A marine survey group wants to try out the collection of manganese nodules before anyone builds a full-size machine. It needs one tracked seabed nodule collector, electrically driven from a ship. The collector picks nodules off soft clay with as little sediment as possible, carries a load of them and sets it down again. It also comes with a stand that keeps its tracks clear of the deck.

The clay has a shear strength of about 5 kPa. Nodules lie half buried at 15 kg/m², measure 20 to 80 mm and weigh about 2,000 kg/m³. Mud gets everywhere, and fresh water is at hand after each dive. Electronics must be reachable on deck between dives. A stop on deck must cut every drive, even with one fault in the stop itself.

The ship lifts with a 12 t shackle (pin 35 mm, jaw 52 mm). Two guide arms, 1,250 mm apart, must catch the vehicle when it hangs up to 250 mm off line. The umbilical brings three phases, four pilot pairs and two fibres. It ends in a flange with four M12 bolts on a 130 mm circle.

A plate and machine shop builds it. Its lathe takes work up to 500 mm long, and there is no money for dedicated press tools or moulds.

| Need | Target |
|---|---|
| Quantity | 1 a year |
| Water depth | 300 m |
| Strip cleaned | 0.9 m or more |
| Working speed | 0.45 m/s or more |
| Nodules carried | 300 kg |
| Mean ground pressure, loaded | 10 kPa at most |
| Bed | 10° slope; 12° local change |
| Turning radius, centre line | 10 m at most |
| Size on its stand | 6.5 x 2.9 x 4.7 m |
| Lifted mass, loaded | 5 t at most |
| Supply | 400 V, 63 A, 25 kW continuous |
| Build cost | 900,000 euros |

The designer's answer:

**What the bed and the crane ask**

At 0.45 m/s a 1 m strip yields 1.0 x 0.45 x 15 = 6.8 kg/s, so 300 kg is a run of about 44 s. The vehicle needs a hopper that empties on the bed, and no lift to the surface.

Three load cases govern. On a 10° slope with a full hopper, about 1,250 kg in water (12.3 kN), the tracks must pull 2.1 kN uphill. I allow 0.3 of the weight for ploughing through clay, another 3.7 kN. In the crane, 4,100 kg at a factor of 2 is 80 kN. On hard ground in air, each track carries 10 kN.

**Lifting nodules without digging**

Tines would be simple, but they dig. Plain suction up a 1,140 x 150 mm riser needs about 2 m/s to carry an 80 mm nodule, which settles at about 1.5 m/s. That is 0.34 m³/s of mostly muddy water.

I choose a sheet of water that clings to a curved plate of 500 mm radius and draws the nodules up behind it. The nozzle slot is 18 mm high and 1,100 mm wide. At 0.15 m³/s the sheet leaves at about 7.5 m/s, which needs 0.3 bar. Spread over the whole riser, this water moves at only 0.9 m/s, so the lift depends on the fast sheet and the water it drags along. That has to be worked out, and the riser narrowed if large nodules would stall; then a tank test must prove it.

Two 7.5 kW pumps feed one channel under the roof. The front pump draws clean sea water. The rear one draws muddy water back from the outlet ducts, so less of it is discharged.

**Dropping the nodules in a wide body**

Behind the riser the jet's own water slows to about 0.35 m/s over the hopper. Even at 0.34 m³/s, which leaves the riser's collar at 1.4 m/s, a 20 mm nodule drops the 270 mm from the collar's top within about 0.7 m, half the way to the screen. A screen with 10 mm slots stops strays. The hopper walls rise at 50° from a 360 x 630 mm opening.

A hinged flap 655 mm long could swing down only 34° before it met the bed, 370 mm below. The door therefore slides 640 mm aft between the chassis beams. The full load, at a friction of 0.3 both above and below the plate, asks 1.8 kN; its actuator gives 5 kN.

**Four short tracks**

Two long tracks would be cheaper, but they steer by scrubbing the clay and bridge every hollow. Four short units swing 15° each way on 70 mm stub axles. A stub bears 53 MPa at twice the load in air (20.1 kN x 88 mm).

The rear pair sits on a beam that steers 15° each way. The rear gauge is 1,680 mm against 2,140 mm in front, so the rear tracks swing inside the front ones. The steering actuator gives 10 kN on a lever of 430 mm straight ahead and 340 mm at the worse lock, or 3.4 kN m. Turning both tracks while they roll asks about 1 kN m.

Each sprocket needs 5.8 kN / 4 x 0.13 m = 189 N m. An 8 N m motor, a 20:1 gearbox and a 2:1 chain give 300 N m steady and 600 at the peak. At the peak the drive chain carries 5.2 kN of its 7, and the track chain 4.6 of its 10. Sealed bearings would sooner or later let grit in, so shafts and pivots run in open, water-lubricated bushes. Both chains are hardened, coated steel; the price is that they are rinsed and greased after each dive.

**A head that follows the bed**

The head hangs on a hinge over the body's front wall. Its actuator sets the gap under the jet plate from 20 to about 155 mm, so large nodules pass. At 10 mm/s it lifts the jet only 12 mm/s, enough for a rise of 1.5° at working speed. Two runners ride whatever is steeper: an 80 mm slot in the rod's eye lets the head float up another 100 mm at once.

If the lip catches, the tracks' peak pull of 18.4 kN puts 25 kN on the actuator, which holds 30. The jet unit is bolted to the hood in front and to the cheeks at its tail, so the head is a closed ring.

**Light on the clay, strong in the crane**

The chassis is S355 box tube and plate. Body and head are 5052-H32 plate, mostly 6 mm, because an all-steel vehicle would use up the mass limit and ask for more foam. Zinc anodes protect the mixed metals.

Foam of 450 kg/m³ totals 778 kg and lifts 778 x (1,025/450 - 1) = 994 kg net. The vehicle then weighs about 1,100 kg in water, an estimate until it is weighed.

The crane's load runs through a red steel frame, four bolted seats and an aluminium rack to the body, and the chassis hangs below. Its ledge bolts stand 205 mm outboard of the hopper's wall, which would bend badly. A skirt on each side therefore runs from about 35 mm beside the bolts in one straight slope to the body's lower edge.

The lifting beam has walls of 12.5 mm. With 8 mm, at a factor of 2, its top wall would bear about 320 MPa across under the eye, and the beam's own bending would add about 160 along it. On the wall's inner face they would combine to about 420, past the 355 of S355. At 12.5 mm the 320 become 320 x (8 / 12.5)² = 131 MPa, the 160 about 115 and the 420 about 210.

**Electronics for 300 m**

Titanium housings would go deeper than anyone asks, at several times the cost. A 6061-T6 tube of 330 x 15 mm bears 3.0 x 2 x 165² / (165² - 150²) = 35 MPa. It is 760 mm long and the lathe takes 500, so it is turned as two halves with a girth weld far from the seals.

Each connector cap draws out with its tray while the tube stays strapped. Two contactors in series, each held by its own channel, cut all nine drives.

**How one vehicle gets made**

Most pieces are laser-cut plate or sawn tube, bent where needed and welded, and the round ones are turned; the 795 mm tension rods only get rolled threads. None of this asks for dedicated tools. The exception is the 172 track shoes. Folding and welding each would eat labour, so one pattern casts them in sand, in A356 with 2° of draft. Motors, actuators, chains, bushes, foam and sensors are bought.

**Cables, assembly and service**

Cables run in the open, tied to the frames, with slack loops at the pivots. Plugs are keyed by voltage, so no lead mates with a port of another voltage.

The order is stand, chassis, rear beam, door, body, head, track units, sensors, front pump, rack with housings and foam, rear pump, lifting frame, then cables. A track unit slides off its stub once its motor is unplugged and one cap is removed. With its rails unbolted and its actuator unpinned, the door drops out.

**Check against the brief**

- Quantity: met; nothing needs a series.
- Depth: the housings bear 35 MPa by calculation, of about 115 at the weld, and a long tube buckles at 2 x 70,000 / 0.89 x (15 / 315)³ = 17 MPa of water pressure, for 3.0; they and the bought sensors are to be pressure tested.
- Strip: met, 1.0 m between the runners.
- Speed: met, 37.5 rpm x 0.813 m = 0.51 m/s.
- Nodules carried: met; 300 kg fill about 0.25 of 0.37 m³. Pickup and the sediment it stirs up are to be tested.
- Ground pressure: 12.3 kN / (4 x 0.35 x 1.14 m) = 7.7 kPa, met on the estimated weight.
- Slope: met, 9.2 kN of pull for 5.8; clay under the tracks holds about 8. Local change: fore and aft the tracks follow it, 15°, but the head misses a 12° ramp. With the front tracks just on it, the bed under the jet is up 2,226 x tan 12° = 473 mm and the tilted body lifts the head 570 x tan 12° x 3.88 / 2.225 = 211; the other 262 exceed its 135 + 100 by 27. The head needs a lift of about 8° for its 6°, with ports and a seal that let the riser's collar tilt that far, and a sure hold at the top; these have to be worked out. It also rises too slowly for such a ramp at working speed, so the computer slows the tracks to 12 / tan 12° = 56 mm/s, a crawl that is to be tested. Missed too from side to side, where nothing swings and the clay must give. The rear beam must also roll 12° on a fore-and-aft pin, with ball joints on its steering actuator, and be locked level on the stand, or taking off one track drops the other; the room for its tracks has to be worked out.
- Turning: met, 2.225 / sin 15° = 8.6 m.
- Size: met, 5.85 x 2.58 x 4.22 m.
- Lifted mass: met, 3,800 + 300 = 4,100 kg.
- Supply: met, with the pumps held back. The drives take 43 A at 560 V, or 24.1 kW, instruments 0.4 and a running actuator 0.3. With an assumed 4% of converter losses that is 24.8 x 1.04 = 25.8 kW, too much with every drive at its rating. The computer therefore slows the pumps before the total passes 25 kW. Their power falls with the cube of their speed, so 2% less speed takes 1.0 kW off their 17.2 and leaves 23.8 x 1.04 = 24.8 kW, at a loss of 2% of the jet water. At the drives' joint peak, 79 A, a phase would bear 0.82 x 79 = 65 A of its 63, so the computer must cap that too. At working load the tracks need 189 of their 300 N m; to be measured.
- Deck stop: two channels, so one stuck relay or contactor leaves the other to cut; to be tested.
- Docking: met by size, the horns' tips leave 1,250 / 2 - 300 = 325 mm for the 250; to be tested.
- Shackle and umbilical: met; the eye fills 44 of the jaw's 52 mm, its hole is 37 for the 35 mm pin, and the flange's pad has four M12 threads on 130 mm.
- Stand: met; a track swung fully nose down clears the deck by 600 - 835 x sin 15° - 130 x cos 15° - 223 = 35 mm.
- Electronics on deck: met, from a platform; the housings lie 2.1 to 2.5 m up. A ladder on a moving deck invites a fall, so a bought aluminium scaffold platform with guard rails comes with the collector and is lashed to the deck. The power housing opens 1.5 m inboard of the front tracks' outer edge, too far to reach from the side. The platform's floor, 3 m long and 2.0 m up, therefore bridges the head on legs outside the tracks; for the control housing it stands beside the stern.
- Cost: not costed; quotes must be added up before release. Flat plate, one casting pattern, aluminium housings and bought drives serve it.

Weak spots remain. The rack's guard braces bear an estimated 95 MPa at a factor of 2, against about 115 for welded 6061. They and the lifting beam need a proof lift. First the braces need a stronger tube than 40 x 40 x 8 mm; they mostly bend, so it must be sized together with the frame around them. The tracks have no brake: the motors hold them, and after a stop on a slope only the clay does, with an assumed 3.7 kN against 2.1. That hold is to be measured on level clay before the first dive on a slope; if it falls short, the motors need brakes.

The model that follows does not have three changes yet. The guard braces' stronger tube, the head's longer lift and the rear beam's roll hold up its release. The model also leaves out the bought platform, which stands on the deck by itself.

design.py (build123d, millimetres) builds the pieces and their assembly, and ends with product, the parts list, where each made piece names the folder of its shop programs. Its other words: bodies: what moves as one, the first standing still; joins: how the copies of a body hold; joints: a tree, each at 0 in the pose drawn; stops: copies that meet at the end of a range; loops: pins that close a linkage; couples: gears, screws, belts and cables; springs: their two ends; cables: drawn only; order: each copy with the way it comes from, and how far; show: about six seconds of the product at work; bends: pressed aside as the other moves; yearly: how many are made in a year; spec: the ratings, loads, sizes and flows of such a product; drives: what moves each axis; tools: tool points with their payload. Part 1 of 6:

FILE: design.py
"""A four-track electric seabed nodule collector, on its deck stand. X to its right, Y forward, Z up."""

import math
from collections import defaultdict

from build123d import *


SIDES = (-1, 1)  # left, right
CLEAR = {3: 3.4, 5: 5.5, 6: 6.6, 8: 9, 10: 11, 12: 13.5, 16: 17.5, 20: 22}  # clearance holes, ISO 273
PITCH = {3: 0.5, 5: 0.8, 6: 1, 8: 1.25, 10: 1.5, 12: 1.75, 16: 2, 20: 2.5, 24: 3}
HEXAGON = {8: (13, 5.3, 6.8), 10: (16, 6.4, 8.4), 12: (18, 7.5, 10.8), 16: (24, 10, 14.8), 20: (30, 12.5, 18), 24: (36, 15, 21.5)}  # across flats, head, nut
CAP_HEAD = {3: (5.5, 2.5), 5: (8.5, 4), 6: (10, 5), 8: (13, 6)}  # head, socket
SUNK_HEAD = 2.24  # diameters across the head of a countersunk screw, ISO 10642
DRAIN, DRAIN_AT = 8.5, 15  # flood hole under each closed tube that lies; one that stands or slopes has a hole so far from each end


def polar(radius, angle, centre=(0, 0)):
    return (centre[0] + radius * math.cos(math.radians(angle)), centre[1] + radius * math.sin(math.radians(angle)))


def ring(diameter, count, start=0, centre=(0, 0)):
    return [polar(diameter / 2, start + k * 360 / count, centre) for k in range(count)]


def grid(xs, ys):
    return [(x, y) for x in xs for y in ys]


def spaced(pitch, count, middle=0):
    return [middle + (k - (count - 1) / 2) * pitch for k in range(count)]


def heading(a, b):
    return math.degrees(math.atan2(b[1] - a[1], b[0] - a[0]))


def tan(angle):
    return math.tan(math.radians(angle))


def solve(miss, low, high):
    """The value between low and high at which miss changes its sign."""
    below = miss(low) < 0
    for _ in range(40):
        middle = (low + high) / 2
        low, high = (middle, high) if (miss(middle) < 0) == below else (low, middle)
    return low


# ---- Running gear
AXLE_Z, REAR_Y, FRONT_Y = 600, -1195, 1030
REAR_X, FRONT_X = 840, 1070  # half gauges: the rear tracks run inside the front ones, and steer past them 50 mm clear or more at any pitch
HANG = 6  # at this tilt a unit's weight lies under its pivot: the steel idler balances the gearmotor
SWING, STEER = 15, 15

# ---- Track unit: (forward, up) from its pivot; depths run outward from its middle plane
PLATE_IN, PLATE_T = 70, 12
PLATE_OUT = PLATE_IN + PLATE_T
SPROCKET, IDLER = (-830, -130), (835, -130)
CARRIERS = [(480, 152), (0, 157), (-510, 152)]
ROAD_WHEELS = [(u, -240) for u in spaced(190, 7)]
WHEEL_D, IDLER_D, FLANGE_H = 100, 300, 10
TREAD_W, WHEEL_W = 42, 66
WHEEL_PIN_D, IDLER_AXLE_D, PIN_TAP, SHAFT_TAP = 25, 35, 26, 30
TAKE_UP, LET_OUT = 60, 25  # the idler recoils so far, and the turnbuckle lets it out so far as the chain wears
IDLER_BUSH = (IDLER_AXLE_D, 45, 36, 60, 4)  # bore, outside, length, flange, lip
IDLER_HUB_D, IDLER_RECESS, IDLER_WEB = 90, 276, 20

# Double-pitch roller chain C2080H with K1 attachments on the outer links: pitch, roller, inner width, plate height, plate
TRACK_CHAIN = (50.8, 15.88, 15.75, 24, 4)
TAB_H, TAB_HOLES, TAB_W, TAB_L = 19.1, 55.6, 82, 38
SHOES, SPROCKET_TEETH, SPROCKET_T = 43, 16, 12
SPROCKET_R = TRACK_CHAIN[0] / 2 / math.sin(math.pi / SPROCKET_TEETH)
SPROCKET_TIP, SPROCKET_TAPER = 143, (12, 3.5)  # the teeth thin toward their tips, and so gather a chain that runs 5 mm aside
SHOE_W, SHOE_L, SHOE_T, SHOE_CORNER, SHOE_ROOT = 350, 96, 5, 10, 2
GROUSER_H, GROUSER_T, GROUSER_Y, GROUSER_FOOT, GROUSER_TOP, GUSSET_X = 36, 6, 16, 300, 130, 55
GROUND = AXLE_Z + ROAD_WHEELS[0][1] - WHEEL_D / 2 - TRACK_CHAIN[3] / 2 - TAB_H - SHOE_T  # the seabed, with the tracks level

# Final drive: roller chain 12B-1, 19 to 38 teeth
DRIVE_CHAIN = (19.05, 12.07, 11.68, 16.13, 1.8)
DRIVE_LINKS, DRIVE_TEETH, DRIVE_TOOTH_T, DRIVE_ANGLE, DRIVE_DEPTH = 86, (19, 38), 11.1, 13.5, 178
DRIVE_R = [DRIVE_CHAIN[0] / 2 / math.sin(math.pi / n) for n in DRIVE_TEETH]
GEAR_RATIO = 20
GEARBOX_D, GEARBOX_L, MOTOR_D, MOTOR_END = 190, 230, 140, 470
GEARBOX_SPIGOT, GEARBOX_BOLTS, OUTPUT_D = 130, ring(165, 4, 45), 35
DISC, DISC_D, DISC_T = (-270, 0), 360, 15  # eccentric: set round by one or two holes, it takes up 2 or 6 mm in the drive chain's centres
DISC_HOLES = ring(330, 24, 22.5, DISC)
DISC_BOLTS = DISC_HOLES[::3]
SHAFT_D, JOURNAL_D, HUB_SEAT_D = 60, 50, 45
SPROCKET_BUSH = (JOURNAL_D, 60, 35, 75, 5)  # water lubricated: nothing is sealed against the sea
JOURNAL_FIT, BEARING_SEAT, SHAFT_FLOAT = JOURNAL_D - 0.3, SPROCKET_BUSH[1] - 0.07, 1  # the play takes up what the plates stray
SHAFT_SHOULDER = PLATE_IN - SPROCKET_BUSH[4] - SHAFT_FLOAT
HOUSING_SPIGOT, HOUSING_FLANGE, HOUSING_OUT, HOUSING_BOLTS = 105, 150, 106, ring(128, 4, 45)
HUB_IN, HUB_OUT, HUB_D, HUB_BOSS, HUB_BOLTS = 118, 200, 175, 80, ring(110, 6)
HUB_FACE = DRIVE_DEPTH + DRIVE_TOOTH_T / 2
KEY_W, KEY_H, KEY_L, KEY_SUNK, KEY_DEPTH = 14, 9, 70, 5.5, 158  # parallel key DIN 6885
COVER_T, COVER_R, COVER_IN, COVER_RIM_T, COVER_RELIEF = 4, 86, 105, 3, 48
COVER_SCREWS, SPACER_D, SPACER_WALL = [(-492, -95), (-615, 45), (-670, -150)], 20, 5

PIVOT_D, BUSH_D, BUSH_L, BUSH_FLANGE, BUSH_LIP = 70, 80, 45, 100, 5
PIVOT_FIT, BUSH_SEAT = PIVOT_D - 0.3, BUSH_D - 0.09  # the bushes close in when pressed, and swell in water
PIVOT_HUB_D, PIVOT_BOLTS = 150, ring(124, 4, 45)
STUB_COLLAR, STUB_TAP = PLATE_OUT + BUSH_LIP + 1, 34
# The stop's thick root goes through its arm and is welded on both faces. A quarter of the weight in air on a track's end puts 39 kN on it: 90 MPa in the stop, 135 in the arm
ARM_DEPTH, ARM_T, ARM_HALF, STOP_R, STOP_D, STOP_L = 110, 25, 75, 200, 40, 44
STOP_ROOT, STOP_NECK, STOP_PROUD, STOP_BORE = 60, 23, 10, 17
DOUBLER_T, DOUBLER_BOLTS = 8, [(290, 110), (660, -60)]
BULKHEAD_U, BULKHEAD_T, BULKHEAD_H, BULKHEAD_BORE = -110, 25, 100, 25
BULKHEAD_BOLTS = grid([BULKHEAD_U + BULKHEAD_T / 2], spaced(60, 2, IDLER[1]))
YOKE_U, YOKE_T, YOKE_H, YOKE_IN, YOKE_LEG_T = 645, 20, 60, 60, 8
# The spring is captive on its rod at 8.2 kN. Astern the idler bears 4.4 kN at rated torque, and gives 5 mm at the peak; 14.6 kN and 700 MPa at full recoil
SPRING_D, SPRING_WIRE, SPRING_COILS, SPRING_FREE, SPRING_L = 100, 18, 18, 566, 490
SPRING_U = BULKHEAD_U + BULKHEAD_T
SPRING_SEAT_U, SPRING_SEAT_T, GUIDE_D, GUIDE_WALL = SPRING_U + SPRING_L, 15, 60, 3
ROD_D, ROD_SIZE, ROD_U, ROD_L, ROD_THREADS = 22, 24, -255, 795, (155, 145)  # the rear thread is long enough to draw the free spring up
TURNBUCKLE_U, TURNBUCKLE_L, TURNBUCKLE_THREAD, STUD_L, STUD_THREAD = 495, 115, 29, 100, 65  # DIN 1479 M24: a spanner turns it through the window
SCRAPER_FEET, SCRAPER_ANGLES = ((-590, 105), (720, 36)), (135, 45)  # on a rear unit, on a front unit
SCRAPER_ARM, SCRAPER_OUT, SCRAPER_D, SCRAPER_ARM_T, SCRAPER_POST_WALL, SCRAPER_BAR_WALL = 185, 202, 35, 10, 10, 4
SCRAPER_HOLE, SCRAPER_HOLES = 6, spaced(65, 6, SCRAPER_OUT)
ANODE_D, ANODE_T = 80, 25  # on bare metal: tracks, chassis, body, head, rack and each housing have their own

# ---- Chassis; tubes are (width, height, wall, corner radius)
BEAM, AXLE_TUBE, OUTRIGGER = (120, 120, 6, 12), (120, 120, 10, 15), (80, 80, 5, 10)
BEAM_X, BEAM_REAR, NOSE_Y, CROSS_Y = 270, -900, 1240, -795
BEAM_IN, BEAM_OUT = BEAM_X - BEAM[0] / 2, BEAM_X + BEAM[0] / 2
BEAM_TOP, BEAM_BOTTOM = AXLE_Z + BEAM[1] / 2, AXLE_Z - BEAM[1] / 2
TOWER_T, TOWER_REAR, TOWER_TOP, SHELF_X = 10, -1600, 1020, 250
FORK_T, FORK_GAP, FORK_FRONT, AXLE_WINDOW = 12, 156, -860, (-1380, -920)
FORK_LOW, FORK_HIGH = AXLE_Z - FORK_GAP / 2, AXLE_Z + FORK_GAP / 2
KING_SLEEVE_D, KING_SLEEVE_L, KING_BOLTS, KING_HEAD = 100, 144, ring(100, 3, 90), (130, 15)
MOUNT, MOUNT_T, OUTRIGGER_END_T = (-550, 1060), 12, 20  # the body's rear mounts
MOUNT_BOLTS = [(-480, z) for z in (1118, 1143, 1168)] + [(-620, z) for z in (1150, 1180, 1210)]
LEDGE_W, LEDGE_T, LEDGE_Y = 100, 15, (200, 950)  # it runs up to the front axle, whose weight hangs on the foremost bolts
LEDGE_BOLTS = grid((-390, 390), spaced(220, 4, sum(LEDGE_Y) / 2))
TOWER_BOX, TOWER_ANODES = (-900, 860), [(-1490, 930), (-1490, 780)]
PIN_D, EYE_T, LUG_T, LUG_GAP, LUG_R = 20, 20, 10, 21, 25  # pinned joints
STEEL_LUG, ALLOY_LUG = 100, 40  # from foot to pin
# The steering actuator's own end stops lie just past full lock on both sides, so that no overrun brings the rear shoes to the long beams
ACTUATORS = {"Actuator": (470, 225, 10000, 10), "Head actuator": (475, 115, 10000, 10), "Door actuator": (850, 650, 5000, 20)}  # shut, stroke, N, mm/s
PIN_FLATS, PIN_CORNERS, PIN_HEAD = 30, 35, 10  # a spanner holds the pin while its nut is turned
STEER_X = BEAM_OUT + STEEL_LUG
STEER_ANCHOR_Y = -460

# ---- Deck stand: the vehicle only rests on it; the straps that lash both to the deck are left out
STAND_X, STAND_TOP, STAND_T, PEDESTALS = 230, FORK_LOW - FORK_T, 8, (-1330, 1140)
SKID, STAND_TIE = (120, 120, 5, 10), (120, 200, 5, 10)
PEDESTAL_FOOT, PEDESTAL_TOP, PEDESTAL_KNEE = 310, 170, 330

# ---- Body: (y, z)
BODY_X, BODY_FRONT, BODY_REAR, ROOF_Z, BODY_LOW = 578, 1500, -830, 1665, 965
SKIN, WALL_T = 6, 10
BODY_IN, CEILING = BODY_X - WALL_T, ROOF_Z - SKIN
DUCT_IN, DUCT_END, DUCT_LOW = 255, -1800, 1314
DUCT_X, DUCT_W = (BODY_X + DUCT_IN) / 2, BODY_X - DUCT_IN - 2 * SKIN
STEP = (-20, 1045)
FLOOR_PATH = [(BODY_REAR, DUCT_LOW), (*STEP, 10), (STEP[0], BODY_LOW)]
CHANNEL_LOW, CHANNEL_END = 1514, -1760  # the return channel under the roof
CHANNEL_PATH = [(-DUCT_IN - SKIN, CEILING), (-DUCT_IN - SKIN, CHANNEL_LOW, 10), (DUCT_IN + SKIN, CHANNEL_LOW, 10), (DUCT_IN + SKIN, CEILING)]
SCREEN_Y, SCREEN_SLOT, BAFFLE_Y, BAFFLE_LOW = -60, 10, 820, 1200
HOPPER_T, HOPPER_X, HOPPER_Y = 10, 180, (325, 955)  # the opening
HOPPER_FOOT, HOPPER_TOP, HOPPER_LIP = BEAM_TOP + HOPPER_T, 1130, 1335  # all walls rise from the opening's edges at 50 degrees, the valleys at 40
HOPPER_FLANGE_Y = (LEDGE_Y[0], 1110)
# When the vehicle is lifted, the chassis hangs on two skirts: each runs straight from beside the ledge's bolts to the lower edge of the body's side
SKIRT_X, SKIRT_LAND = 350, 10  # its foot leaves a spanner room at the nuts, and ends so far inside the flange
# The door is a gate that slides aft between the long beams: open, nothing of it hangs below them. Its gaps pass grit, but no nodule that the screen holds back
DOOR_SIDE_GAP, DOOR_TOP_GAP, DOOR_PLAY = 10, 6, 4  # to the beams, to the hopper's flange, and between its ribs and the rails that guide them
DOOR_X, DOOR_Y, DOOR_T, DOOR_OPEN = BEAM_IN - DOOR_SIDE_GAP, (HOPPER_Y[0] - 15, HOPPER_Y[1] + 10), 10, 640
DOOR_LOW, DOOR_SHUT = BEAM_TOP - DOOR_TOP_GAP - DOOR_T, FRONT_Y - AXLE_TUBE[0] / 2  # its ribs stop on the front axle
DOOR_HORN, DOOR_STOP = (860, AXLE_Z), (40, 30, 15)
DOOR_BEAM, DOOR_BEAM_Y = (80, 50, 5, 0), 925  # takes the push from the horns to the ribs
SLIDE, SLIDE_Y, SLIDE_SINK = (30, 640, 10), DOOR_Y[0] + 325, 1.5  # a wear strip under each edge, its screws sunk below the running face
SLIDE_X, SLIDE_SCREWS, SLIDE_MOUTH = DOOR_X - SLIDE[0] / 2, grid([0], spaced(190, 4)), SUNK_HEAD * 6 + 2 * SLIDE_SINK
# The rails are bolted through slots and set 4 mm up or down once the body is on. With them off, the door drops out between the beams
RAIL_W, RAIL_H, RAIL_T, RAIL_SLOT, RAIL_BOLTS = 42, 60, 5, (CLEAR[10] + 8, CLEAR[10]), spaced(200, 7)
RAIL_Y, RAIL_TOP = (DOOR_Y[0] - DOOR_OPEN - DOOR_STOP[0], DOOR_SHUT - 10), DOOR_LOW - SLIDE[2]
RAIL_L, RAIL_MIDDLE, RAIL_PATH = RAIL_Y[1] - RAIL_Y[0], sum(RAIL_Y) / 2, [(RAIL_W, 0), (0, 0, RAIL_T), (0, -RAIL_H)]
DOOR_RIB_X = BEAM_IN - RAIL_W - DOOR_PLAY - LUG_T
DUCT_STAY_D, CHANNEL_STAYS, DECK_STAYS = 20, grid([0], (-500, -200, 100, 400, 1000, 1300)), grid([0], (-1250, -900))  # they tie the flat skins of the jet water's way together
DUCT_STAY_HOLE, DUCT_STAY_L = DUCT_STAY_D + 0.4, ROOF_Z - CHANNEL_LOW
SEAM_STRAP, SEAM_BOLTS = (60, 340), grid([BODY_REAR + 15], spaced(130, 3, (ROOF_Z + DUCT_LOW) / 2))
FLANGE_T, FLANGE_RIM = 10, 35
FLANGE_BOLTS = grid(spaced(BODY_X - DUCT_IN + FLANGE_RIM, 2), spaced(100, 4))
OUTLET_Y = DUCT_END - 2 * FLANGE_T
OUTLET_TOP, OUTLET_LOW = (-2285, 1605), (-2268, 1170)
OUTLET_MOUNTS = [(-110, 260), (-60, 50), (105, 110)]  # across, and forward from the mouth
TIE_PAD, TIE_PADS = (30, 30, 8), [(y, 1485) for y in spaced(125, 2, -2080)]
DUCT_TIE_PADS, OUTLET_TAB = [(-1705, 1505), (-1635, 1390)], (85, 65)  # on the left duct; a tab hangs in the middle of the left outlet's mouth
ALTIMETER_AT, ALTIMETER_PLATE_T = (-2175, 1725), 8  # it hangs between the outlets, where it sees the bed
ALTIMETER_BOLTS = grid(spaced(210, 2, ALTIMETER_AT[0]), [1655]) + [(-2285, 1625)]  # they take cable ties
GASKET_T, GASKET_SEAT = 3, 2.5  # free and squeezed
PANEL, PANEL_SIZE, PANEL_OPENING, PANEL_T, PANEL_SKIN = (395, 1328), (690, 645), (460, 535), 8, 5
HATCH_LOW = HOPPER_TOP + 20  # behind the panel the wall is open only above the hopper
PANEL_BOLTS = [(x, y) for x, y in grid(spaced(156, 5), spaced(147, 5)) if abs(x) > 300 or abs(y) > 280]
WINDOW, WINDOW_SIZE, WINDOW_OPENING, WINDOW_T = (1135, 1543), (670, 215), (490, 105), 12
WINDOW_BOLTS = [(x, y) for x, y in grid(spaced(152, 5), spaced(80, 3)) if abs(x) > 300 or y]

# ---- Pumps: flange IEC 132 B5
PUMPS_Y = (-1605, 700)
PUMP_FACE, PUMP_PLATE_T, PUMP_SPIGOT, PUMP_BOLTS, PUMP_SHAFT = 1860, 15, 230, ring(265, 4, 45), 38
PUMP_BOX, PROPELLER_H, PUMP_FLANGE_T, PUMP_STUD_L = (800, 360), 60, 16, 65
# The throat is turned in one piece with the motor's seat, so that no weld lies between the shaft and the propeller's 2 mm gap
THROAT_D, THROAT_T, THROAT_FLANGE, THROAT_WINDOW, THROAT_WINDOW_Z = 220, 6, (300, 15), (130, 86, 11), -75
THROAT_OUT, THROAT_GASKET_T, THROAT_H = THROAT_D + 2 * THROAT_T, 6, PUMP_FACE - ROOF_Z - 5  # the gasket is squeezed to 5 mm
PUMP_WALL_H = PUMP_FACE - THROAT_FLANGE[1] - PUMP_PLATE_T - ROOF_Z
INTAKE_D, INTAKE_T, INTAKE_SLOTS, INTAKE_SLOT = 330, 5, 36, (12, 130)

# ---- Pickup head: (y, z)
HEAD_HINGE, HEAD_LUG_X, HEAD_EYE_T, HEAD_LIFT = (1460, ROOF_Z + ALLOY_LUG), 500, 15, 6
HEAD_BACK, CHEEK_T, PORT_SEAL_T = BODY_FRONT + 6, 8, 4
PORT_GRIP = (1.8, 0.8)  # a lip that wipes each collar from below and above; at a gap of 100 mm it lets 2% of the jet water by
NECK_Y = 1590
HEAD_IN = BODY_X - CHEEK_T
HOOD, RIB_R, HOOD_IN_R = (2510, 850), 850, 670
HOOD_R = ROOF_Z - HOOD[1]
HOOD_PATH = [(HOOD[0] + HOOD_R, HOOD[1]), (HOOD[0] + HOOD_R, ROOF_Z, HOOD_R - SKIN), (HEAD_BACK + SKIN, ROOF_Z)]
LINER_PATH = [(HEAD_BACK + SKIN, HOOD[1] + HOOD_IN_R), (HOOD[0] + HOOD_IN_R, HOOD[1] + HOOD_IN_R, HOOD_IN_R), (HOOD[0] + HOOD_IN_R, HOOD[1])]
RIBS_X, HOOPS_Y = spaced(230, 4), (2195, 2495)
SPLICE, SPLICE_BOLTS = (2340, 1610), grid(spaced(200, 2), spaced(42, 3))
LIP_Y, LIP_T = (3130, 3400), 10
LIP_BOLTS = grid(spaced(230, 5), (3152, 3365))
LIP_LOW = HOOD[1] - 2 * LIP_T
JET_X, JET_R, JET_GAP, SLOT = 550, 500, 20, 18  # half width, radius of the curved plate, least gap over the bed, nozzle slot (0.15 m3/s at 7.4 m/s)
JET = (HOOD[0] + HOOD_IN_R + SKIN - JET_R, round(GROUND) + JET_GAP + JET_R)
JET_LOW = JET[1] - JET_R
RISER_ANGLE, RISER_CLEAR, RISER_PORT, RISER_X = 57, 150, (1150, 1400), 500
JET_PORT, JET_PORT_X, PORT_PLAY = (1528, 1645), 240, 8  # the play lets the head float right up from its highest setting
NOZZLE_ANGLE = 52
JET_BEAM, JET_BEAM_AT = (100, 160, 5, 0), (2920, 1040)
HEAD_FOAM, HEAD_RODS = [(2640, 520), (3050, 520), (3125, 725), (2815, 940), (2640, 940)], [(2750, 590), (2950, 590)]
HEAD_ROD_L, FOAM_ROD_L, LONG_ROD_L = 1170, 670, 850
HEAD_FOAM_GAP, HEAD_FOAM_LEAD, HEAD_FOAM_HOLE, FOAM_PAD = 7, 6, 22, (80, CLEAR[16], 8)  # a rubber pad on each rod fills the gap to the welded cheeks
# The block is cut away between two feet, so that the head is heavy in water: 900 N m hold it down, against 500 with which the flows through its ports lift it
HEAD_FOAM_ARCH = (880, 690)  # width, and height of its roof
GUARD_D, GUARD_X, GUARD_Y, GUARD_BEND = 16, spaced(115, 10), 3375, 250
GUARD_TIE_AT, GUARD_TIE_H, GUARD_TIE_T = 50, 66, 10  # holds the bars' lower ends and stiffens the nozzle's edge
VANES_X, VANE_RUN, VANE_TAB = spaced(220, 4), (20, 280), (110, 190)  # they hold the slot to its width; their tabs are welded through the lip
HOOD_STAYS = grid(spaced(285, 3), spaced(300, 3, 2100))
HEAD_BOX, HEAD_ANODE = (1900, 1595), (3270, 1000)  # on the right cheek
HEAD_CAMERA, HEAD_ALTIMETER = (0, 45), (230, 25)  # across, and degrees up the hood's front: the altimeter sounds the swath 1.15 m ahead of the jet
# The actuator only sets the head's lowest place. On a rise the runners lift the head off it, by the slot in the rod's eye: 4.5 degrees, 100 mm at the jet
HEAD_FLOAT, RUNNER_X, RUNNER_W, RUNNER_T, RUNNER_BEND, RUNNER_ANGLE = 80, 560, 120, 10, 100, 35
RUNNER_Y, RUNNER_LOW = (2220, 3060), JET_LOW - JET_GAP  # the soles keep the jet plate and the riser's lip off the bed
RUNNER_PATH = [polar(100, 180 - RUNNER_ANGLE, (RUNNER_Y[0], RUNNER_LOW)), *[(y, RUNNER_LOW, RUNNER_BEND) for y in RUNNER_Y], polar(380, RUNNER_ANGLE, (RUNNER_Y[1], RUNNER_LOW))]
# The jet unit's tail is bolted to an ear at the foot of each cheek, so that hood, jet unit and riser close to a ring and the neck bears little bending
TAIL_BOLTS, TAIL_EAR = [polar(JET_R - 100, angle, JET) for angle in (215, 230)], [polar(JET_R - 150, angle, JET) for angle in (240, 207)]
TAIL_HOLE, TAIL_SPACER_D, TAIL_SPACER_L = 22, 50, HEAD_IN - JET_X - SKIN  # the ears' wide holes take up what the two weldments stray
LAMP_ARM, LAMP_ARM_D, LAMP_ARM_L = (2850, 1530), 25, 190


def on_riser(z, inward=0):
    """The point at height z on the riser's roof, or on a face parallel to it."""
    y0, z0 = polar(JET_R + inward, 270 - RISER_ANGLE, JET)
    return (y0 - (z - z0) / tan(RISER_ANGLE), z)


JET_END = polar(JET_R, 270 - RISER_ANGLE, JET)
JET_PATH = [on_riser(JET_END[1] + 20), (JET[0] + JET_R, JET[1] - JET_R * tan(45 + RISER_ANGLE / 2), JET_R - SKIN), (JET[0] + JET_R, LIP_LOW)]
RISER_ROOF_PATH = [(HEAD_BACK + SKIN, RISER_PORT[1]), (*on_riser(RISER_PORT[1]), 10), on_riser(JET_END[1] + 22)]
RISER_FLOOR_PATH = [on_riser(JET_LOW + 4, RISER_CLEAR), (*on_riser(RISER_PORT[0], RISER_CLEAR), 10), (HEAD_BACK + SKIN, RISER_PORT[0])]
NOZZLE_TIP, NOZZLE_Y = polar(JET_R + SLOT, -NOZZLE_ANGLE, JET), HOOD[0] + HOOD_R - SKIN
NOZZLE_PATH = [(NOZZLE_Y, LIP_LOW), (NOZZLE_Y, NOZZLE_TIP[1] + (NOZZLE_Y - NOZZLE_TIP[0]) / tan(NOZZLE_ANGLE), 200), NOZZLE_TIP]
# The lift actuator pushes on two bars from cheek to cheek, and its eye passes between them: 70 MPa at 25 kN, if the lip catches under the tracks' peak pull
RISER_BAR, RISER_BAR_SIZE, RISER_BARS = on_riser(780, RISER_CLEAR + SKIN), (80, 80, 8, 0), spaced(180, 2)


def under_riser(run, out=0):
    """A point so far up the riser's floor from between its bars, and so far off it."""
    return polar(out, 270 - RISER_ANGLE, polar(run, 180 - RISER_ANGLE, RISER_BAR))


RISER_PIN_RUN, RISER_PIN_OUT = 20, RISER_BAR_SIZE[1] + ALLOY_LUG
RISER_PIN = under_riser(RISER_PIN_RUN, RISER_PIN_OUT)


def on_lip(run, out=0):
    """A point so far up the nozzle lip from its edge, and so far out from its inner face."""
    return polar(out, -NOZZLE_ANGLE, polar(run, 90 - NOZZLE_ANGLE, NOZZLE_TIP))


GUARD_END = on_lip(GUARD_TIE_AT, GUARD_Y - NOZZLE_Y)
GUARD_PATH = [(GUARD_Y, LIP_LOW), (GUARD_Y, GUARD_END[1] + (GUARD_Y - GUARD_END[0]) / tan(NOZZLE_ANGLE), GUARD_BEND), GUARD_END]


def collar_path(half, port):
    middle = sum(port) / 2
    return [(-half, 0), (-half, port[0] - middle, 6), (half, port[0] - middle, 6), (half, 0)]


RISER_COLLAR_PATH, RISER_COLLAR_L = collar_path(RISER_X, RISER_PORT), 180
JET_COLLAR_PATH, JET_COLLAR_L, COLLAR_T = collar_path(JET_PORT_X, JET_PORT), 50, 4

# ---- Rack, buoyancy and lifting frame
RACK, RACK_POST, RACK_CROSS, GUARD = (50, 50, 4, 0), (50, 50, 6, 0), (50, 50, 10, 0), (40, 40, 8, 0)  # the heavy walls carry the vehicle when it is lifted
RACK_X, RACK_Z, RACK_Y, POST_X, BEARER_Z = 875, 2630, (-835, -345, 515, 1135), 510, 2015
RACK_UNDER, RACK_TOP, RACK_MIDDLE = RACK_Z - RACK[1] / 2, RACK_Z + RACK[1] / 2, (RACK_Y[0] + RACK_Y[-1]) / 2
FOOT, FOOT_T, PAD_T, FOOT_BOLTS = (130, 150), 10, 15, grid(spaced(94, 2), spaced(114, 2))
KNEE_Z, BRACE_ANGLE, STAY_X = 2370, 28, 740
FEET_Y = (RACK_Y[0], RACK_Y[1], RACK_Y[3])  # the end posts, and the girders' legs
GIRDER_T, GIRDER_Y, GIRDER_Z, GIRDER_BOLTS = 8, (-1185, 450), (1890, BEARER_Z), grid(spaced(365, 4, -495), [1945])  # the bolts take cable ties
LASHING_AT, LASHING_H = 45, 45  # down the brace from its knee, and off it
FOAM, FOAM_X = (840, 270, 560), 850
FOAM_SHORT = 620  # the foremost pair leaves room for the front pump
FOAM_Y = [RACK_Y[1] - 160, *spaced(FOAM[1], 3, (RACK_Y[1] + RACK_Y[2]) / 2), RACK_Y[2] + 160]
FOAM_LOW = BEARER_Z + RACK[1] / 2
FOAM_TOP, FOAM_HOLE, FOAM_EDGE, FOAM_ROD_OUT = FOAM_LOW + FOAM[2], 20, 8, 30
# Slabs lie on the four front pairs of blocks, notched for the lifting frame's inner rails, and one more block fills the rack's rear bay: they keep the tracks light on soft ground
TOP_FOAM, TOP_FOAM_Y, TOP_FOAM_BEVEL, TOP_FOAM_NOTCH = (1690, 265, 210), FOAM_Y[1:], (300, 135), (70, 60)
FOAM_POCKET_D, FOAM_POCKET_H = 60, 30  # the slabs' nuts lie sunk
REAR_FOAM, REAR_FOAM_Y = (1120, 160, FOAM[2]), RACK_Y[0] + 110
# Each seat's post stands on its cross rail with all four walls, and a gusset down the rail's side carries the plate's overhang
SEAT_X, SEAT, SEAT_POST, SEAT_H, SEAT_T, ISOLATOR_T = 770, 180, (RACK_CROSS[0], 120, 8, 0), 60, 15, 20
SEAT_BOLTS, SEAT_GUSSET_X, SEAT_GUSSET = grid((-40, 20), spaced(110, 2)), SEAT_X - 10, (110, 105, 15)  # reach, depth, thickness
TRUSS, TRUSS_HEAD, LIFT_BEAM = (50, 50, 4, 8), (50, 120, 5, 10), (120, 120, 12.5, 19)
TRUSS_X, TRUSS_Y, TRUSS_INNER, TRUSS_GAP, TRUSS_FOOT_T = 834, 930, 205, 180, 10
TRUSS_LOW = RACK_TOP + SEAT_H + SEAT_T + ISOLATOR_T + TRUSS_FOOT_T
TRUSS_Z, TRUSS_DECK = TRUSS_LOW + TRUSS[1] / 2, TRUSS_LOW + TRUSS[1]
TRUSS_HIGH, TRUSS_TOP_Y = 3660, 590
TERMINATION_Y, TERMINATION_PAD_T, TERMINATION_BOLTS = 520, 20, ring(130, 4, 45)
LIFT_EYE_T, LIFT_EYE_Z, LIFT_HOLE, LIFT_CHEEK = 20, 85, 37, (100, 12)  # for a 12 t shackle, pin 35: eye and cheeks fill 44 mm of its 52 mm jaw

# ---- Pressure housings and sensors
# This is the test vehicle, built for 300 m of water: there the tubes bear 35 MPa. They are not meant for the nodule fields at 4,000 m and more
POD_D, POD_BORE, POD_L, CAP_T, CAP_SPIGOT = 330, 300, 820, 30, 40
# The lathe takes 500 mm, so each tube is turned as two halves, which a girth weld joins far from the seals
POD_HALF, POD_WELD, POD_WELD_ANGLE = POD_L / 2 - CAP_T, 12, 30
SEAL_D, SEAL_L, SEAL_LEAD, SEAL_ANGLE = POD_BORE + 1, CAP_SPIGOT + 4, 6, 15  # the bored seat, H8, and its lead-in, whose mouth is wider than the free O-rings
CAP_PLAY, CAP_CIRCLE = 0.2, 316  # hard anodising takes up 0.08 of the play
CAP_BOLTS, CAP_GROOVES, CORD, CAP_ANODE = ring(CAP_CIRCLE, 4, 45), (13, 27), 5, (72, -65)
CAP_PORTS, MAIN_PORTS = grid(spaced(50, 6), [15]) + grid(spaced(200, 2), [62]), grid(spaced(100, 2), [98])
CAP_VALVE, CAP_JACKS = (0, -105), ring(CAP_CIRCLE, 2)  # the valve lets pressure off and tests the seals by vacuum; two screws jack a cap out
REAR_POD, FRONT_POD, FRONT_POD_X = (-1160, 2330), (1350, 2110), 230
REAR_SADDLES, FRONT_SADDLES = (-260, 260), (-POST_X, -330)
# The drive housing lies higher than the power housing and faces outboard: each cap draws out with its tray, 710 mm, while its tube stays strapped
DRIVE_POD, DRIVE_POD_X, DRIVE_SADDLES = (FRONT_POD[0], 2510), 710, (90, POST_X)
SADDLE_T, LINER_T, BAND_T, BAND_W, EAR, EAR_DROP = 15, 3, 2, 40, 45, 10
COMPENSATOR, COMPENSATOR_D, COMPENSATOR_Z, COMPENSATOR_BANDS = (-595, -1080), 240, (2165, 2217, 2650), (2260, 2575)
COMPENSATOR_PORTS = grid([-40], spaced(100, 2))
MAST, MAST_Z, MAST_CAP_T = (30, 30, 3, 0), (2200, 2830), 12
TRAY_T, TRAY_W, TRAY_Y, TRAY_L, TRAY_STATIONS, TRAY_SCREWS = 4, 240, -60, 670, spaced(95, 6, 335), 210
MODULE_W = 180
FUSE_STATION, FUSE_W, FUSE_H = 645, 40, 60  # a short station at the tray's end, for the 24 V fuse block
TRAY_PATH = [(0, -15), (0, TRAY_Y, 6), (TRAY_L, TRAY_Y)]
TRAY_FOOT_BOLTS, EARTH_STUD = grid(spaced(120, 2), [-30]), (0, 135)
HEAT_RIB_T, HEAT_RIB_GAP, HEAT_PAD_T = 20, 1.25, 1.5  # a soft pad fills the gap and keeps the rib off the sealing bore: 14 K at 200 W
PROBE_STATION, PROBE_D, PROBE_L, LIMBER_D = TRAY_L / 2, 14, 85, 20  # a leak probe hangs under each tray, and a notch in each heat rib lets water run to it
MODULES = {"24 V supply": (110, 1), "48 V supply": (110, 1), "Actuator driver": (70, 1), "Multiplexer": (60, 1), "Computer": (80, 1), "Inertial unit": (100, 1), "Fuse block": (90, 1), "Contactor": (120, 1),
           "Rectifier": (120, 2), "Insulation monitor": (90, 1), "Pump inverter": (120, 1), "Track inverter": (100, 1)}  # height, stations
BOARD, BOARD_T, BOARD_HOLES, BOARD_HOLE_D, STANDOFF_H = (150, 80), 2.4, grid(spaced(140, 2), spaced(70, 2)), 3.2, 10
TERMINALS_X, TERMINALS_Y, TERMINAL_PITCH = {f"J{k + 1}": x for k, x in enumerate(spaced(12, 10))}, BOARD[1] / 2 - 7, 5.08  # screw terminals
BRACKET_T, BRACKET_W, BRACKET_X, BRACKET_H = 5, 50, 35, 130
BRACKET_PATH = [(-BRACKET_X - BRACKET_T, BRACKET_H + 25), (-BRACKET_X - BRACKET_T, 0, 7), (25, 0)]
SENSORS = {"Camera": (110, 220), "Lamp": (76, 120), "Turbidity probe": (70, 220), "Altimeter": (140, 120), "Current profiler": (140, 220)}  # diameter, length
SENSOR_FOOT = 6
BOSS_D, BOSS_H = 50, 16  # welded on, so that no screw goes through the skin
ROOF_MOUNTS = [(-500, 790), (-500, -96), (-500, -620)]
DECK_MOUNTS = [(-500, -1010), (-500, -1245)]
BODY_ANODES, GIRDER_ANODE = [(1150, 1200), (-250, 1450)], (-130, 1940)  # on the right side, and inside each girder
DUCT_MOUNT, UNDER_MOUNT_Y = (-1570, 1500), -1150
JUNCTION, JUNCTION_EARS, JUNCTION_PORTS = (240, 140, 80), 270, grid(spaced(55, 4), spaced(70, 2))
JUNCTIONS_Y = (-1120, -380)
SIGNAL_PLUG, LOW_PLUG, POWER_PLUG, MAIN_PLUG, PLUG_PITCH = (12, 26, 55), (20, 32, 65), (20, 38, 75), (36, 60, 110), 1.5  # thread, sleeve, length
# Shell, degrees from the master key to the second, and inserts: no two services mate
KEYED_PLUGS = {"Main plug": (MAIN_PLUG, 60, "4 ways 600 V 100 A"),  # 400 V from the umbilical
               "Link plug": (MAIN_PLUG, 120, "3 ways 600 V 100 A"),  # 560 V DC to the inverters
               "Power plug": (POWER_PLUG, 60, "4 ways 600 V 30 A and 8 signal ways"),  # track motors
               "Pump plug": (POWER_PLUG, 120, "4 ways 600 V 30 A"),
               "Mains plug": (POWER_PLUG, 180, "4 ways 600 V 15 A"),  # 400 V ahead of the contactors
               "Switched plug": (POWER_PLUG, 240, "4 ways 600 V 15 A"),  # 400 V behind them
               "48 V plug": (LOW_PLUG, 60, "4 ways 15 A and 8 signal ways"),
               "24 V plug": (LOW_PLUG, 120, "4 ways 15 A and 8 signal ways"),
               "Bus plug": (LOW_PLUG, 180, "6 signal ways"),
               "Pilot plug": (LOW_PLUG, 240, "8 signal ways"),
               "Torque-off plug": (LOW_PLUG, 300, "4 signal ways"),
               "Actuator plug": (SIGNAL_PLUG, 120, "4 ways 10 A and 8 signal ways")}  # 48 V at the low boxes and the actuators


def band_path(diameter):
    """A strap round half of a lined housing, with an ear on each side."""
    r = diameter / 2 + LINER_T
    return [(-r - EAR, -EAR_DROP), (-r, -EAR_DROP, 3), (-r, r, r), (r, r, r), (r, -EAR_DROP, 3), (r + EAR, -EAR_DROP)]


def band_bolts(diameter):
    return spaced(diameter + 2 * LINER_T + EAR + 9, 2)


# ---- Chains
def chain_pins(stretches, pitch, count):
    """Pins a pitch apart along a clockwise loop of arcs (centre, radius, from, to) with straight runs between them."""
    parts = []
    for (centre, r, a, b), (next_centre, next_r, c, _) in zip(stretches, stretches[1:] + stretches[:1]):
        p, q = polar(r, b, centre), polar(next_r, c, next_centre)
        parts.append((r * math.radians(a - b), lambda f, r=r, a=a, b=b, centre=centre: polar(r, a + f * (b - a), centre)))
        parts.append((math.dist(p, q), lambda f, p=p, q=q: (p[0] + f * (q[0] - p[0]), p[1] + f * (q[1] - p[1]))))
    total = sum(length for length, _ in parts)

    def point(run):
        run %= total
        for length, where in parts:
            if run < length:
                return where(run / length)
            run -= length

    runs = [0]
    for _ in range(count):
        last = point(runs[-1])
        runs.append(solve(lambda run: math.dist(point(run), last) - pitch, runs[-1] + 0.99 * pitch, runs[-1] + 1.2 * pitch))
    return [point(run) for run in runs[:-1]], runs[-1] - total


def tangent(a, ra, b, rb):
    """The direction from the centres to the run that leaves circle a for circle b, clockwise."""
    return heading(a, b) + math.degrees(math.acos((ra - rb) / math.dist(a, b)))


def track_loop(sag):
    """Round sprocket, carriers and idler; the lower run hangs in an arc of radius sag."""
    pins_round = lambda d: math.hypot(d / 2 + TRACK_CHAIN[3] / 2 + 0.05, TRACK_CHAIN[0] / 2)
    rc, ri = pins_round(WHEEL_D), pins_round(IDLER_D)
    span, a, b = math.dist(SPROCKET, IDLER), sag - SPROCKET_R, sag - ri
    centre = polar(a, heading(SPROCKET, IDLER) + math.degrees(math.acos((a * a + span * span - b * b) / (2 * a * span))), SPROCKET)
    rise, fall = tangent(SPROCKET, SPROCKET_R, CARRIERS[2], rc), tangent(CARRIERS[0], rc, IDLER, ri)
    front, rear = heading(centre, IDLER), heading(centre, SPROCKET)
    stretches = [(SPROCKET, SPROCKET_R, rear + 360, rise), (CARRIERS[2], rc, rise, 90), (CARRIERS[0], rc, 90, fall), (IDLER, ri, fall, front), (centre, sag, front, rear)]
    return chain_pins(stretches, TRACK_CHAIN[0], 2 * SHOES)


def drive_loop(distance):
    motor = polar(distance, DRIVE_ANGLE, SPROCKET)
    top, low = tangent(SPROCKET, DRIVE_R[1], motor, DRIVE_R[0]), tangent(motor, DRIVE_R[0], SPROCKET, DRIVE_R[1])
    return chain_pins([(SPROCKET, DRIVE_R[1], low + 360, top), (motor, DRIVE_R[0], top, low)], DRIVE_CHAIN[0], DRIVE_LINKS)


TRACK_PINS = track_loop(solve(lambda sag: track_loop(sag)[1], 2000, 20000))[0]
DRIVE_DISTANCE = solve(lambda distance: drive_loop(distance)[1], 520, 570)
DRIVE_PINS = drive_loop(DRIVE_DISTANCE)[0]
MOTOR = polar(DRIVE_DISTANCE, DRIVE_ANGLE, SPROCKET)
# The cover's nose and its relief hole are centred on the motor's middle setting, so that chain and bolt head clear them at all three
COVER_NOSE = polar(math.dist(DISC, MOTOR), heading(DISC, MOTOR) - 360 / len(DISC_HOLES), DISC)
COVER_PATH = [polar(440, 182, polar(COVER_R, 92, COVER_NOSE)), (COVER_NOSE[0] + COVER_R, COVER_NOSE[1] + COVER_R * tan(46), COVER_R - COVER_RIM_T),
              (COVER_NOSE[0] + COVER_R, COVER_NOSE[1] - COVER_R * tan(34), COVER_R - COVER_RIM_T), polar(490, 202, polar(COVER_R, -68, COVER_NOSE))][::-1]


def links(pins):
    """Each link's place: x along it, y toward the outside of the loop."""
    return [Location(((p[0] + q[0]) / 2, (p[1] + q[1]) / 2, 0), (0, 0, heading(p, q))) for p, q in zip(pins, pins[1:] + pins[:1])]


SHOE_PLACES = [link * Plane((0, TAB_H, 0), x_dir=(0, 0, 1), z_dir=(0, 1, 0)).location for link in links(TRACK_PINS)[1::2]]


# ---- Sketches and features that many pieces share
def rounded(corners, closed=True):
    """Edges through corners (x, y); a corner (x, y, radius) is rounded."""
    points, turns = [Vector(*corner[:2]) for corner in corners], []
    for k, (corner, p) in enumerate(zip(corners, points)):
        if len(corner) == 2:
            turns.append([p])
            continue
        a, b = (points[k - 1] - p).normalized(), (points[(k + 1) % len(points)] - p).normalized()
        half, r = math.radians(a.get_angle(b)) / 2, corner[2]
        turns.append([p + a * (r / math.tan(half)), p + (a + b).normalized() * (r / math.sin(half) - r), p + b * (r / math.tan(half))])
    edges = []
    for turn, following in zip(turns, turns[1:] + (turns[:1] if closed else [turns[-1]])):
        if len(turn) == 3:
            edges.append(Edge.make_three_point_arc(*turn))
        if (following[0] - turn[-1]).length > 1e-4:
            edges.append(Edge.make_line(turn[-1], following[0]))
    return edges

def outline(corners, radius=0):
    """A face within the corners; radius rounds those that have none of their own."""
    corners = [(*c, radius) if radius and len(c) == 2 else c for c in corners]
    clockwise = sum(a[0] * b[1] - b[0] * a[1] for a, b in zip(corners, corners[1:] + corners[:1])) < 0
    return Face(Wire(rounded(corners[::-1] if clockwise else corners)))


def box(x0, x1, y0, y1):
    return [(x0, y0), (x1, y0), (x1, y1), (x0, y1)]


def hull(circles):
    """A face stretched round circles (centre, radius), listed clockwise."""
    pairs = list(zip(circles, circles[1:] + circles[:1]))
    ways, edges = [tangent(*a, *b) for a, b in pairs], []
    for k, ((a, ra), (b, rb)) in enumerate(pairs):
        turn = (ways[k - 1] - ways[k]) % 360
        edges.append(Edge.make_three_point_arc(*[polar(ra, ways[k] + f * turn, a) for f in (0, 0.5, 1)]))
        edges.append(Edge.make_line(polar(rb, ways[k], b), polar(ra, ways[k], a)))
    return Face(Wire(edges[::-1]))


def turn_at(path, k):
    """Degrees by which a path turns left at its corner k."""
    return (heading(path[k], path[k + 1]) - heading(path[k - 1], path[k]) + 180) % 360 - 180


def strip(path, t):
    """The section of bent sheet that lies t thick to the left of a path; its corners are (x, y, inside radius)."""
    near, far = [path[0]], [polar(t, heading(path[0], path[1]) + 90, path[0])]
    for k in range(1, len(path) - 1):
        turn, r = turn_at(path, k), path[k][2]
        near.append((*path[k][:2], r + t * (turn > 0)))
        far.append((*polar(t / math.cos(math.radians(turn / 2)), heading(path[k - 1], path[k]) + 90 + turn / 2, path[k]), r + t * (turn < 0)))
    return outline(near + [path[-1], polar(t, heading(path[-2], path[-1]) + 90, path[-1])] + far[::-1])


def holes(diameter, points):
    with Locations(*points):
        Circle(diameter / 2, mode=Mode.SUBTRACT)


def facing(point, way, x_dir=None):
    """A place at the point whose z points along way."""
    return Plane(point, x_dir=x_dir, z_dir=way).location


def drilled(diameter, depth, places):
    with Locations(*places):
        Cylinder(diameter / 2, depth, align=(Align.CENTER, Align.CENTER, Align.MAX), mode=Mode.SUBTRACT)


def tapped(size, depth, places, through=0, pitch=None):
    """Blind threads, drilled three pitches deeper, or right through a wall of that thickness."""
    drilled(size, depth, places)
    drilled(round(size - (pitch or PITCH[size]), 1), through or depth + 3 * PITCH[size], places)


def top(z, points=((0, 0),)):
    return [Pos(x, y, z) for x, y in points]


def bottom(z, points=((0, 0),)):
    return [Pos(x, y, z) * Rot(180, 0, 0) for x, y in points]


def plate(corners, t, drill=(), radius=0):
    """A flat piece; drill lists (diameter, points)."""
    with BuildPart() as piece:
        with BuildSketch():
            add(outline(corners, radius))
            for diameter, points in drill:
                holes(diameter, points)
        extrude(amount=t)
    return piece.part


def blank(w, h, t, drill=(), radius=0):
    return plate(box(-w / 2, w / 2, -h / 2, h / 2), t, drill, radius)


def annulus(outer, inner, length):
    with BuildPart() as piece:
        with BuildSketch():
            Circle(outer / 2)
            Circle(inner / 2, mode=Mode.SUBTRACT)
        extrude(amount=length)
    return piece.part


def bent(path, t, width):
    with BuildPart() as piece:
        with BuildSketch():
            add(strip(path, t))
        extrude(amount=width / 2, both=True)
    return piece.part


def section(profile):
    """Half the section of a round piece, from corners (diameter, z) or (diameter, z, chamfer)."""
    corners = []
    for k, corner in enumerate(profile):
        p = (corner[0] / 2, corner[1])
        near = [(c[0] / 2, c[1]) for c in (profile[k - 1], profile[(k + 1) % len(profile)])]
        corners += [polar(corner[2], heading(p, q), p) for q in near] if len(corner) > 2 else [p]
    return corners


def turned(profile):
    with BuildPart() as piece:
        with BuildSketch(Plane.XZ):
            add(outline(section(profile)))
        revolve(axis=Axis.Z)
    return piece.part


def tube(size, length, start=(0, 0), end=(0, 0), drain=True):
    """Box tube along x, cut at (mitre, bevel) at each end."""
    w, h, wall, r = size
    with BuildPart() as piece:
        with BuildSketch(Plane.YZ):
            add(outline(box(-w / 2, w / 2, -h / 2, h / 2), r))
            add(outline(box(wall - w / 2, w / 2 - wall, wall - h / 2, h / 2 - wall), max(r - wall, 0)), mode=Mode.SUBTRACT)
        extrude(amount=length / 2 + w + h, both=True)
        for x, (mitre, bevel), keep in ((-length / 2, start, Keep.TOP), (length / 2, end, Keep.BOTTOM)):
            split(bisect_by=Plane((x, 0, 0), z_dir=(1, -tan(mitre), -tan(bevel))), keep=keep)
        if drain:
            drilled(DRAIN, wall, bottom(-h / 2))
    return piece.part


def standing_tube(size, length, start=(0, 0), end=(0, 0)):
    """A tube that drains at its foot and vents at its head."""
    half = size[1] / 2
    with BuildPart() as piece:
        add(tube(size, length, start, end, drain=False))
        drilled(DRAIN, size[2], bottom(-half, [(s * (length / 2 - DRAIN_AT) - half * tan(bevel), 0) for s, (_, bevel) in zip(SIDES, (start, end))]))
    return piece.part


def between(a, b, up=(0, 0, 1)):
    """The place of a tube that runs from a to b."""
    return Plane((Vector(a) + Vector(b)) / 2, x_dir=Vector(b) - Vector(a), z_dir=up).location


class Member:
    """A tube from a to b whose ends are cut square to two given directions."""

    def __init__(self, a, b, up, *cuts):
        self.place, axes = between(a, b, up), Plane(between(a, b, up))
        lean = lambda n, axis: -math.degrees(math.atan(Vector(n).dot(axis) / Vector(n).dot(axes.x_dir)))
        self.cut = (math.dist(a, b), *[(lean(n, axes.y_dir), lean(n, axes.z_dir)) for n in cuts])


class Facet:
    """A flat piece through points in space, listed anticlockwise from outside."""

    def __init__(self, *points):
        a, b, c = [Vector(p) for p in points[:3]]
        plane = Plane(a, x_dir=b - a, z_dir=(b - a).cross(c - b))
        self.points, self.place = points, plane.location
        self.corners = [tuple(plane.to_local_coords(Vector(p)))[:2] for p in points]


X, Y, Z = Vector(1, 0, 0), Vector(0, 1, 0), Vector(0, 0, 1)


# ---- Track frame
def tensioner_windows():
    add(outline([(612, -22), (612, 0), (514, 69), (429, 69), (429, -22)], 12), mode=Mode.SUBTRACT)
    add(outline(box(435, 700, IDLER[1] - 45, IDLER[1] + 45), 12), mode=Mode.SUBTRACT)
    with Locations((352, -5)):
        SlotOverall(155, 45, rotation=90, mode=Mode.SUBTRACT)


def make_side_plate():
    with BuildPart() as piece:
        with BuildSketch():
            add(hull([(SPROCKET, 85), (SCRAPER_FEET[0], 38), (CARRIERS[2], 35), (CARRIERS[0], 35), (SCRAPER_FEET[1], 25), ((IDLER[0] + 20, IDLER[1]), 75), ((ROAD_WHEELS[-1][0], -215), 25), ((ROAD_WHEELS[0][0], -215), 25)]))
            with Locations(*ROAD_WHEELS):
                Circle(40)
            holes(CLEAR[12], [*ROAD_WHEELS, *CARRIERS, *SCRAPER_FEET])
            holes(BUSH_D + 0.4, [(0, 0)])
            holes(CLEAR[10], PIVOT_BOLTS + BULKHEAD_BOLTS)
            holes(DISC_D - 60, [DISC])
            holes(8, DISC_BOLTS + COVER_SCREWS)
            holes(10, DOUBLER_BOLTS)
            with Locations(SPROCKET):
                Circle(HOUSING_SPIGOT / 2 + 0.15, mode=Mode.SUBTRACT)
                holes(8, HOUSING_BOLTS)
            with Locations((IDLER[0] + (LET_OUT - TAKE_UP) / 2, IDLER[1])):
                SlotCenterToCenter(TAKE_UP + LET_OUT + 6, IDLER_AXLE_D + 0.3, mode=Mode.SUBTRACT)
            stop = Edge.make_three_point_arc(*[polar(STOP_R, a) for a in (-SWING, 0, SWING)])
            SlotArc(stop, STOP_D + 0.4, mode=Mode.SUBTRACT)  # its ends stop the unit's swing
            tensioner_windows()
            holes(65, [(111, 113)])
            holes(30, [(118, -138)])
            add(outline([(-560, 20), (-530, -110), (-700, -110)], 14), mode=Mode.SUBTRACT)
        extrude(amount=PLATE_T)
    return piece.part


def make_doubler():
    with BuildPart() as piece:
        with BuildSketch():
            add(outline([(720, -55), (470, 118), (313, 152), (95, 68), (85, -55), (291, -190), (720, -190)], 20))
            tensioner_windows()
            holes(75, [(STOP_R, -5)])
            holes(CLEAR[10], DOUBLER_BOLTS)
        extrude(amount=DOUBLER_T)
    return piece.part


def wheel_profile(diameter, bore, boss, half):
    """A tread for the chain's plates between two flanges; the middle, out to boss, is 2 x half wide."""
    rim = diameter + 2 * FLANGE_H
    side = [(bore, half, 1), (boss, half, 1), (boss, WHEEL_W / 2), (rim, WHEEL_W / 2, 2), (rim, TREAD_W / 2), (diameter, TREAD_W / 2)]
    return [(c[0], -c[1], *c[2:]) for c in side] + side[::-1]


def pin_profile(diameter, half):
    return [(0, -half), (diameter, -half, 1), (diameter, half, 1), (0, half)]


IDLER_HALF, IDLER_SEAT = YOKE_IN - 1 - IDLER_BUSH[4], IDLER_BUSH[1] - 0.06
WHEEL_PROFILE = wheel_profile(WHEEL_D, WHEEL_PIN_D, 50, PLATE_IN - 1)
IDLER_PROFILE = wheel_profile(IDLER_D, IDLER_HUB_D, IDLER_RECESS, IDLER_WEB / 2)
IDLER_HUB_PROFILE = [(IDLER_SEAT, -IDLER_HALF, 1), (IDLER_HUB_D - 0.05, -IDLER_HALF, 1), (IDLER_HUB_D - 0.05, IDLER_WEB / 2), (IDLER_HUB_D + 6, IDLER_WEB / 2, 0.5), (IDLER_HUB_D + 6, IDLER_HALF, 1), (IDLER_SEAT, IDLER_HALF, 1)]
WHEEL_PIN_PROFILE = pin_profile(WHEEL_PIN_D - 0.2, PLATE_IN)
IDLER_AXLE_PROFILE = pin_profile(IDLER_AXLE_D - 0.2, PLATE_OUT + 0.5)


def make_wheel():
    return turned(WHEEL_PROFILE)


def make_idler():
    return turned(IDLER_PROFILE)


def make_idler_hub():
    return turned(IDLER_HUB_PROFILE)


def axle_pin(profile):
    with BuildPart() as piece:
        add(turned(profile))
        tapped(12, PIN_TAP, top(profile[-1][1]) + bottom(profile[0][1]))
    return piece.part


def make_wheel_pin():
    return axle_pin(WHEEL_PIN_PROFILE)


def make_idler_axle():
    return axle_pin(IDLER_AXLE_PROFILE)


def make_idler_cap():
    return annulus(80, CLEAR[12], 8)


def make_yoke_leg():
    low, high = spaced(YOKE_H, 2, IDLER[1])
    with BuildPart() as piece:
        with BuildSketch():
            add(outline([(YOKE_U, low), (IDLER[0] + 32, low, 28), (IDLER[0] + 32, high, 28), (YOKE_U, high)]))
            holes(IDLER_AXLE_D + 0.2, [IDLER])
        extrude(amount=YOKE_LEG_T)
    return piece.part


def make_yoke_bar():
    return blank(2 * YOKE_IN, YOKE_H, YOKE_T, [(ROD_SIZE + 0.4, [(0, 0)])])


def make_bulkhead():
    with BuildPart() as piece:
        Box(2 * PLATE_IN, BULKHEAD_H, BULKHEAD_T)
        drilled(BULKHEAD_BORE, BULKHEAD_T, top(BULKHEAD_T / 2))
        tapped(10, 22, [facing((s * PLATE_IN, v - IDLER[1], 0), X * s) for s in SIDES for _, v in BULKHEAD_BOLTS])
    return piece.part


def make_tension_rod():
    """Both threads are rolled on, and stand proud of the shank."""
    rear, front = ROD_THREADS[0], ROD_L - ROD_THREADS[1]
    return turned([(0, 0), (ROD_SIZE, 0), (ROD_SIZE, rear), (ROD_D, rear), (ROD_D, front), (ROD_SIZE, front), (ROD_SIZE, ROD_L), (0, ROD_L)])


def make_spring_seat():
    return annulus(SPRING_D, ROD_SIZE, SPRING_SEAT_T)


def make_spring_guide():
    """Keeps the spring straight, and meets the bulkhead before the coils close."""
    return annulus(GUIDE_D, GUIDE_D - 2 * GUIDE_WALL, SPRING_L - TAKE_UP)


def make_recoil_spring():
    return annulus(SPRING_D, SPRING_D - 2 * SPRING_WIRE, SPRING_L)


PIVOT_HUB_PROFILE = [(BUSH_SEAT, -PLATE_IN, 1), (PIVOT_HUB_D, -PLATE_IN, 1), (PIVOT_HUB_D, PLATE_IN, 1), (BUSH_SEAT, PLATE_IN, 1)]


def make_pivot_hub():
    with BuildPart() as piece:
        add(turned(PIVOT_HUB_PROFILE))
        tapped(10, 24, top(PLATE_IN, PIVOT_BOLTS) + bottom(-PLATE_IN, PIVOT_BOLTS))
    return piece.part


def make_pivot_cap():
    return annulus(BUSH_FLANGE, CLEAR[16], 12)


def make_scraper_post():
    return annulus(SCRAPER_D, SCRAPER_D - 2 * SCRAPER_POST_WALL, SCRAPER_OUT - PLATE_OUT)


def make_scraper_arm():
    with BuildPart() as piece:
        with BuildSketch():
            add(hull([((0, 0), 20), ((SCRAPER_ARM, 0), 25)]))
            holes(CLEAR[12], [(0, 0), (SCRAPER_ARM, 0)])
        extrude(amount=SCRAPER_ARM_T)
    return piece.part


def make_scraper_bar():
    with BuildPart() as piece:
        add(annulus(SCRAPER_D, SCRAPER_D - 2 * SCRAPER_BAR_WALL, 2 * SCRAPER_OUT))
        drilled(SCRAPER_HOLE, 2 * SCRAPER_BAR_WALL, [facing((SCRAPER_D / 2, 0, z), X) for z in SCRAPER_HOLES])
    return piece.part


# ---- Track and its drive
def make_shoe():
    """A plate with a cross grouser and two gussets; all flanks have 2 degrees of draft."""
    half = GROUSER_T / 2
    lean = half - GROUSER_H * tan(2)
    crest = SHOE_T + GROUSER_H
    with BuildPart() as piece:
        with BuildSketch() as sole:
            Rectangle(SHOE_W, SHOE_L)
            chamfer(sole.vertices(), SHOE_CORNER)
        extrude(amount=SHOE_T, taper=2)
        for z, length, thick in ((SHOE_T, GROUSER_FOOT, half), (crest, GROUSER_TOP, lean)):
            with BuildSketch(Plane.XY.offset(z)), Locations((0, GROUSER_Y)):
                Rectangle(length, 2 * thick)
        loft(ruled=True)
        for s in SIDES:
            for z, y, length, thick in ((SHOE_T, 2, SHOE_L - 12, half), (crest - 1, GROUSER_Y, GROUSER_T, lean)):
                with BuildSketch(Plane.XY.offset(z)), Locations((s * GUSSET_X, y)):
                    Rectangle(2 * thick, length)
            loft(ruled=True)
        face = piece.faces().filter_by(Plane.XY).filter_by_position(Axis.Z, SHOE_T, SHOE_T)[0]
        chamfer([edge for edge in face.inner_wires()[0].edges() if edge.length > 2 * GROUSER_T], SHOE_ROOT)  # the blend at the root
        drilled(CLEAR[10], SHOE_T, top(SHOE_T, grid(spaced(TAB_HOLES, 2), [0])))
    return piece.part
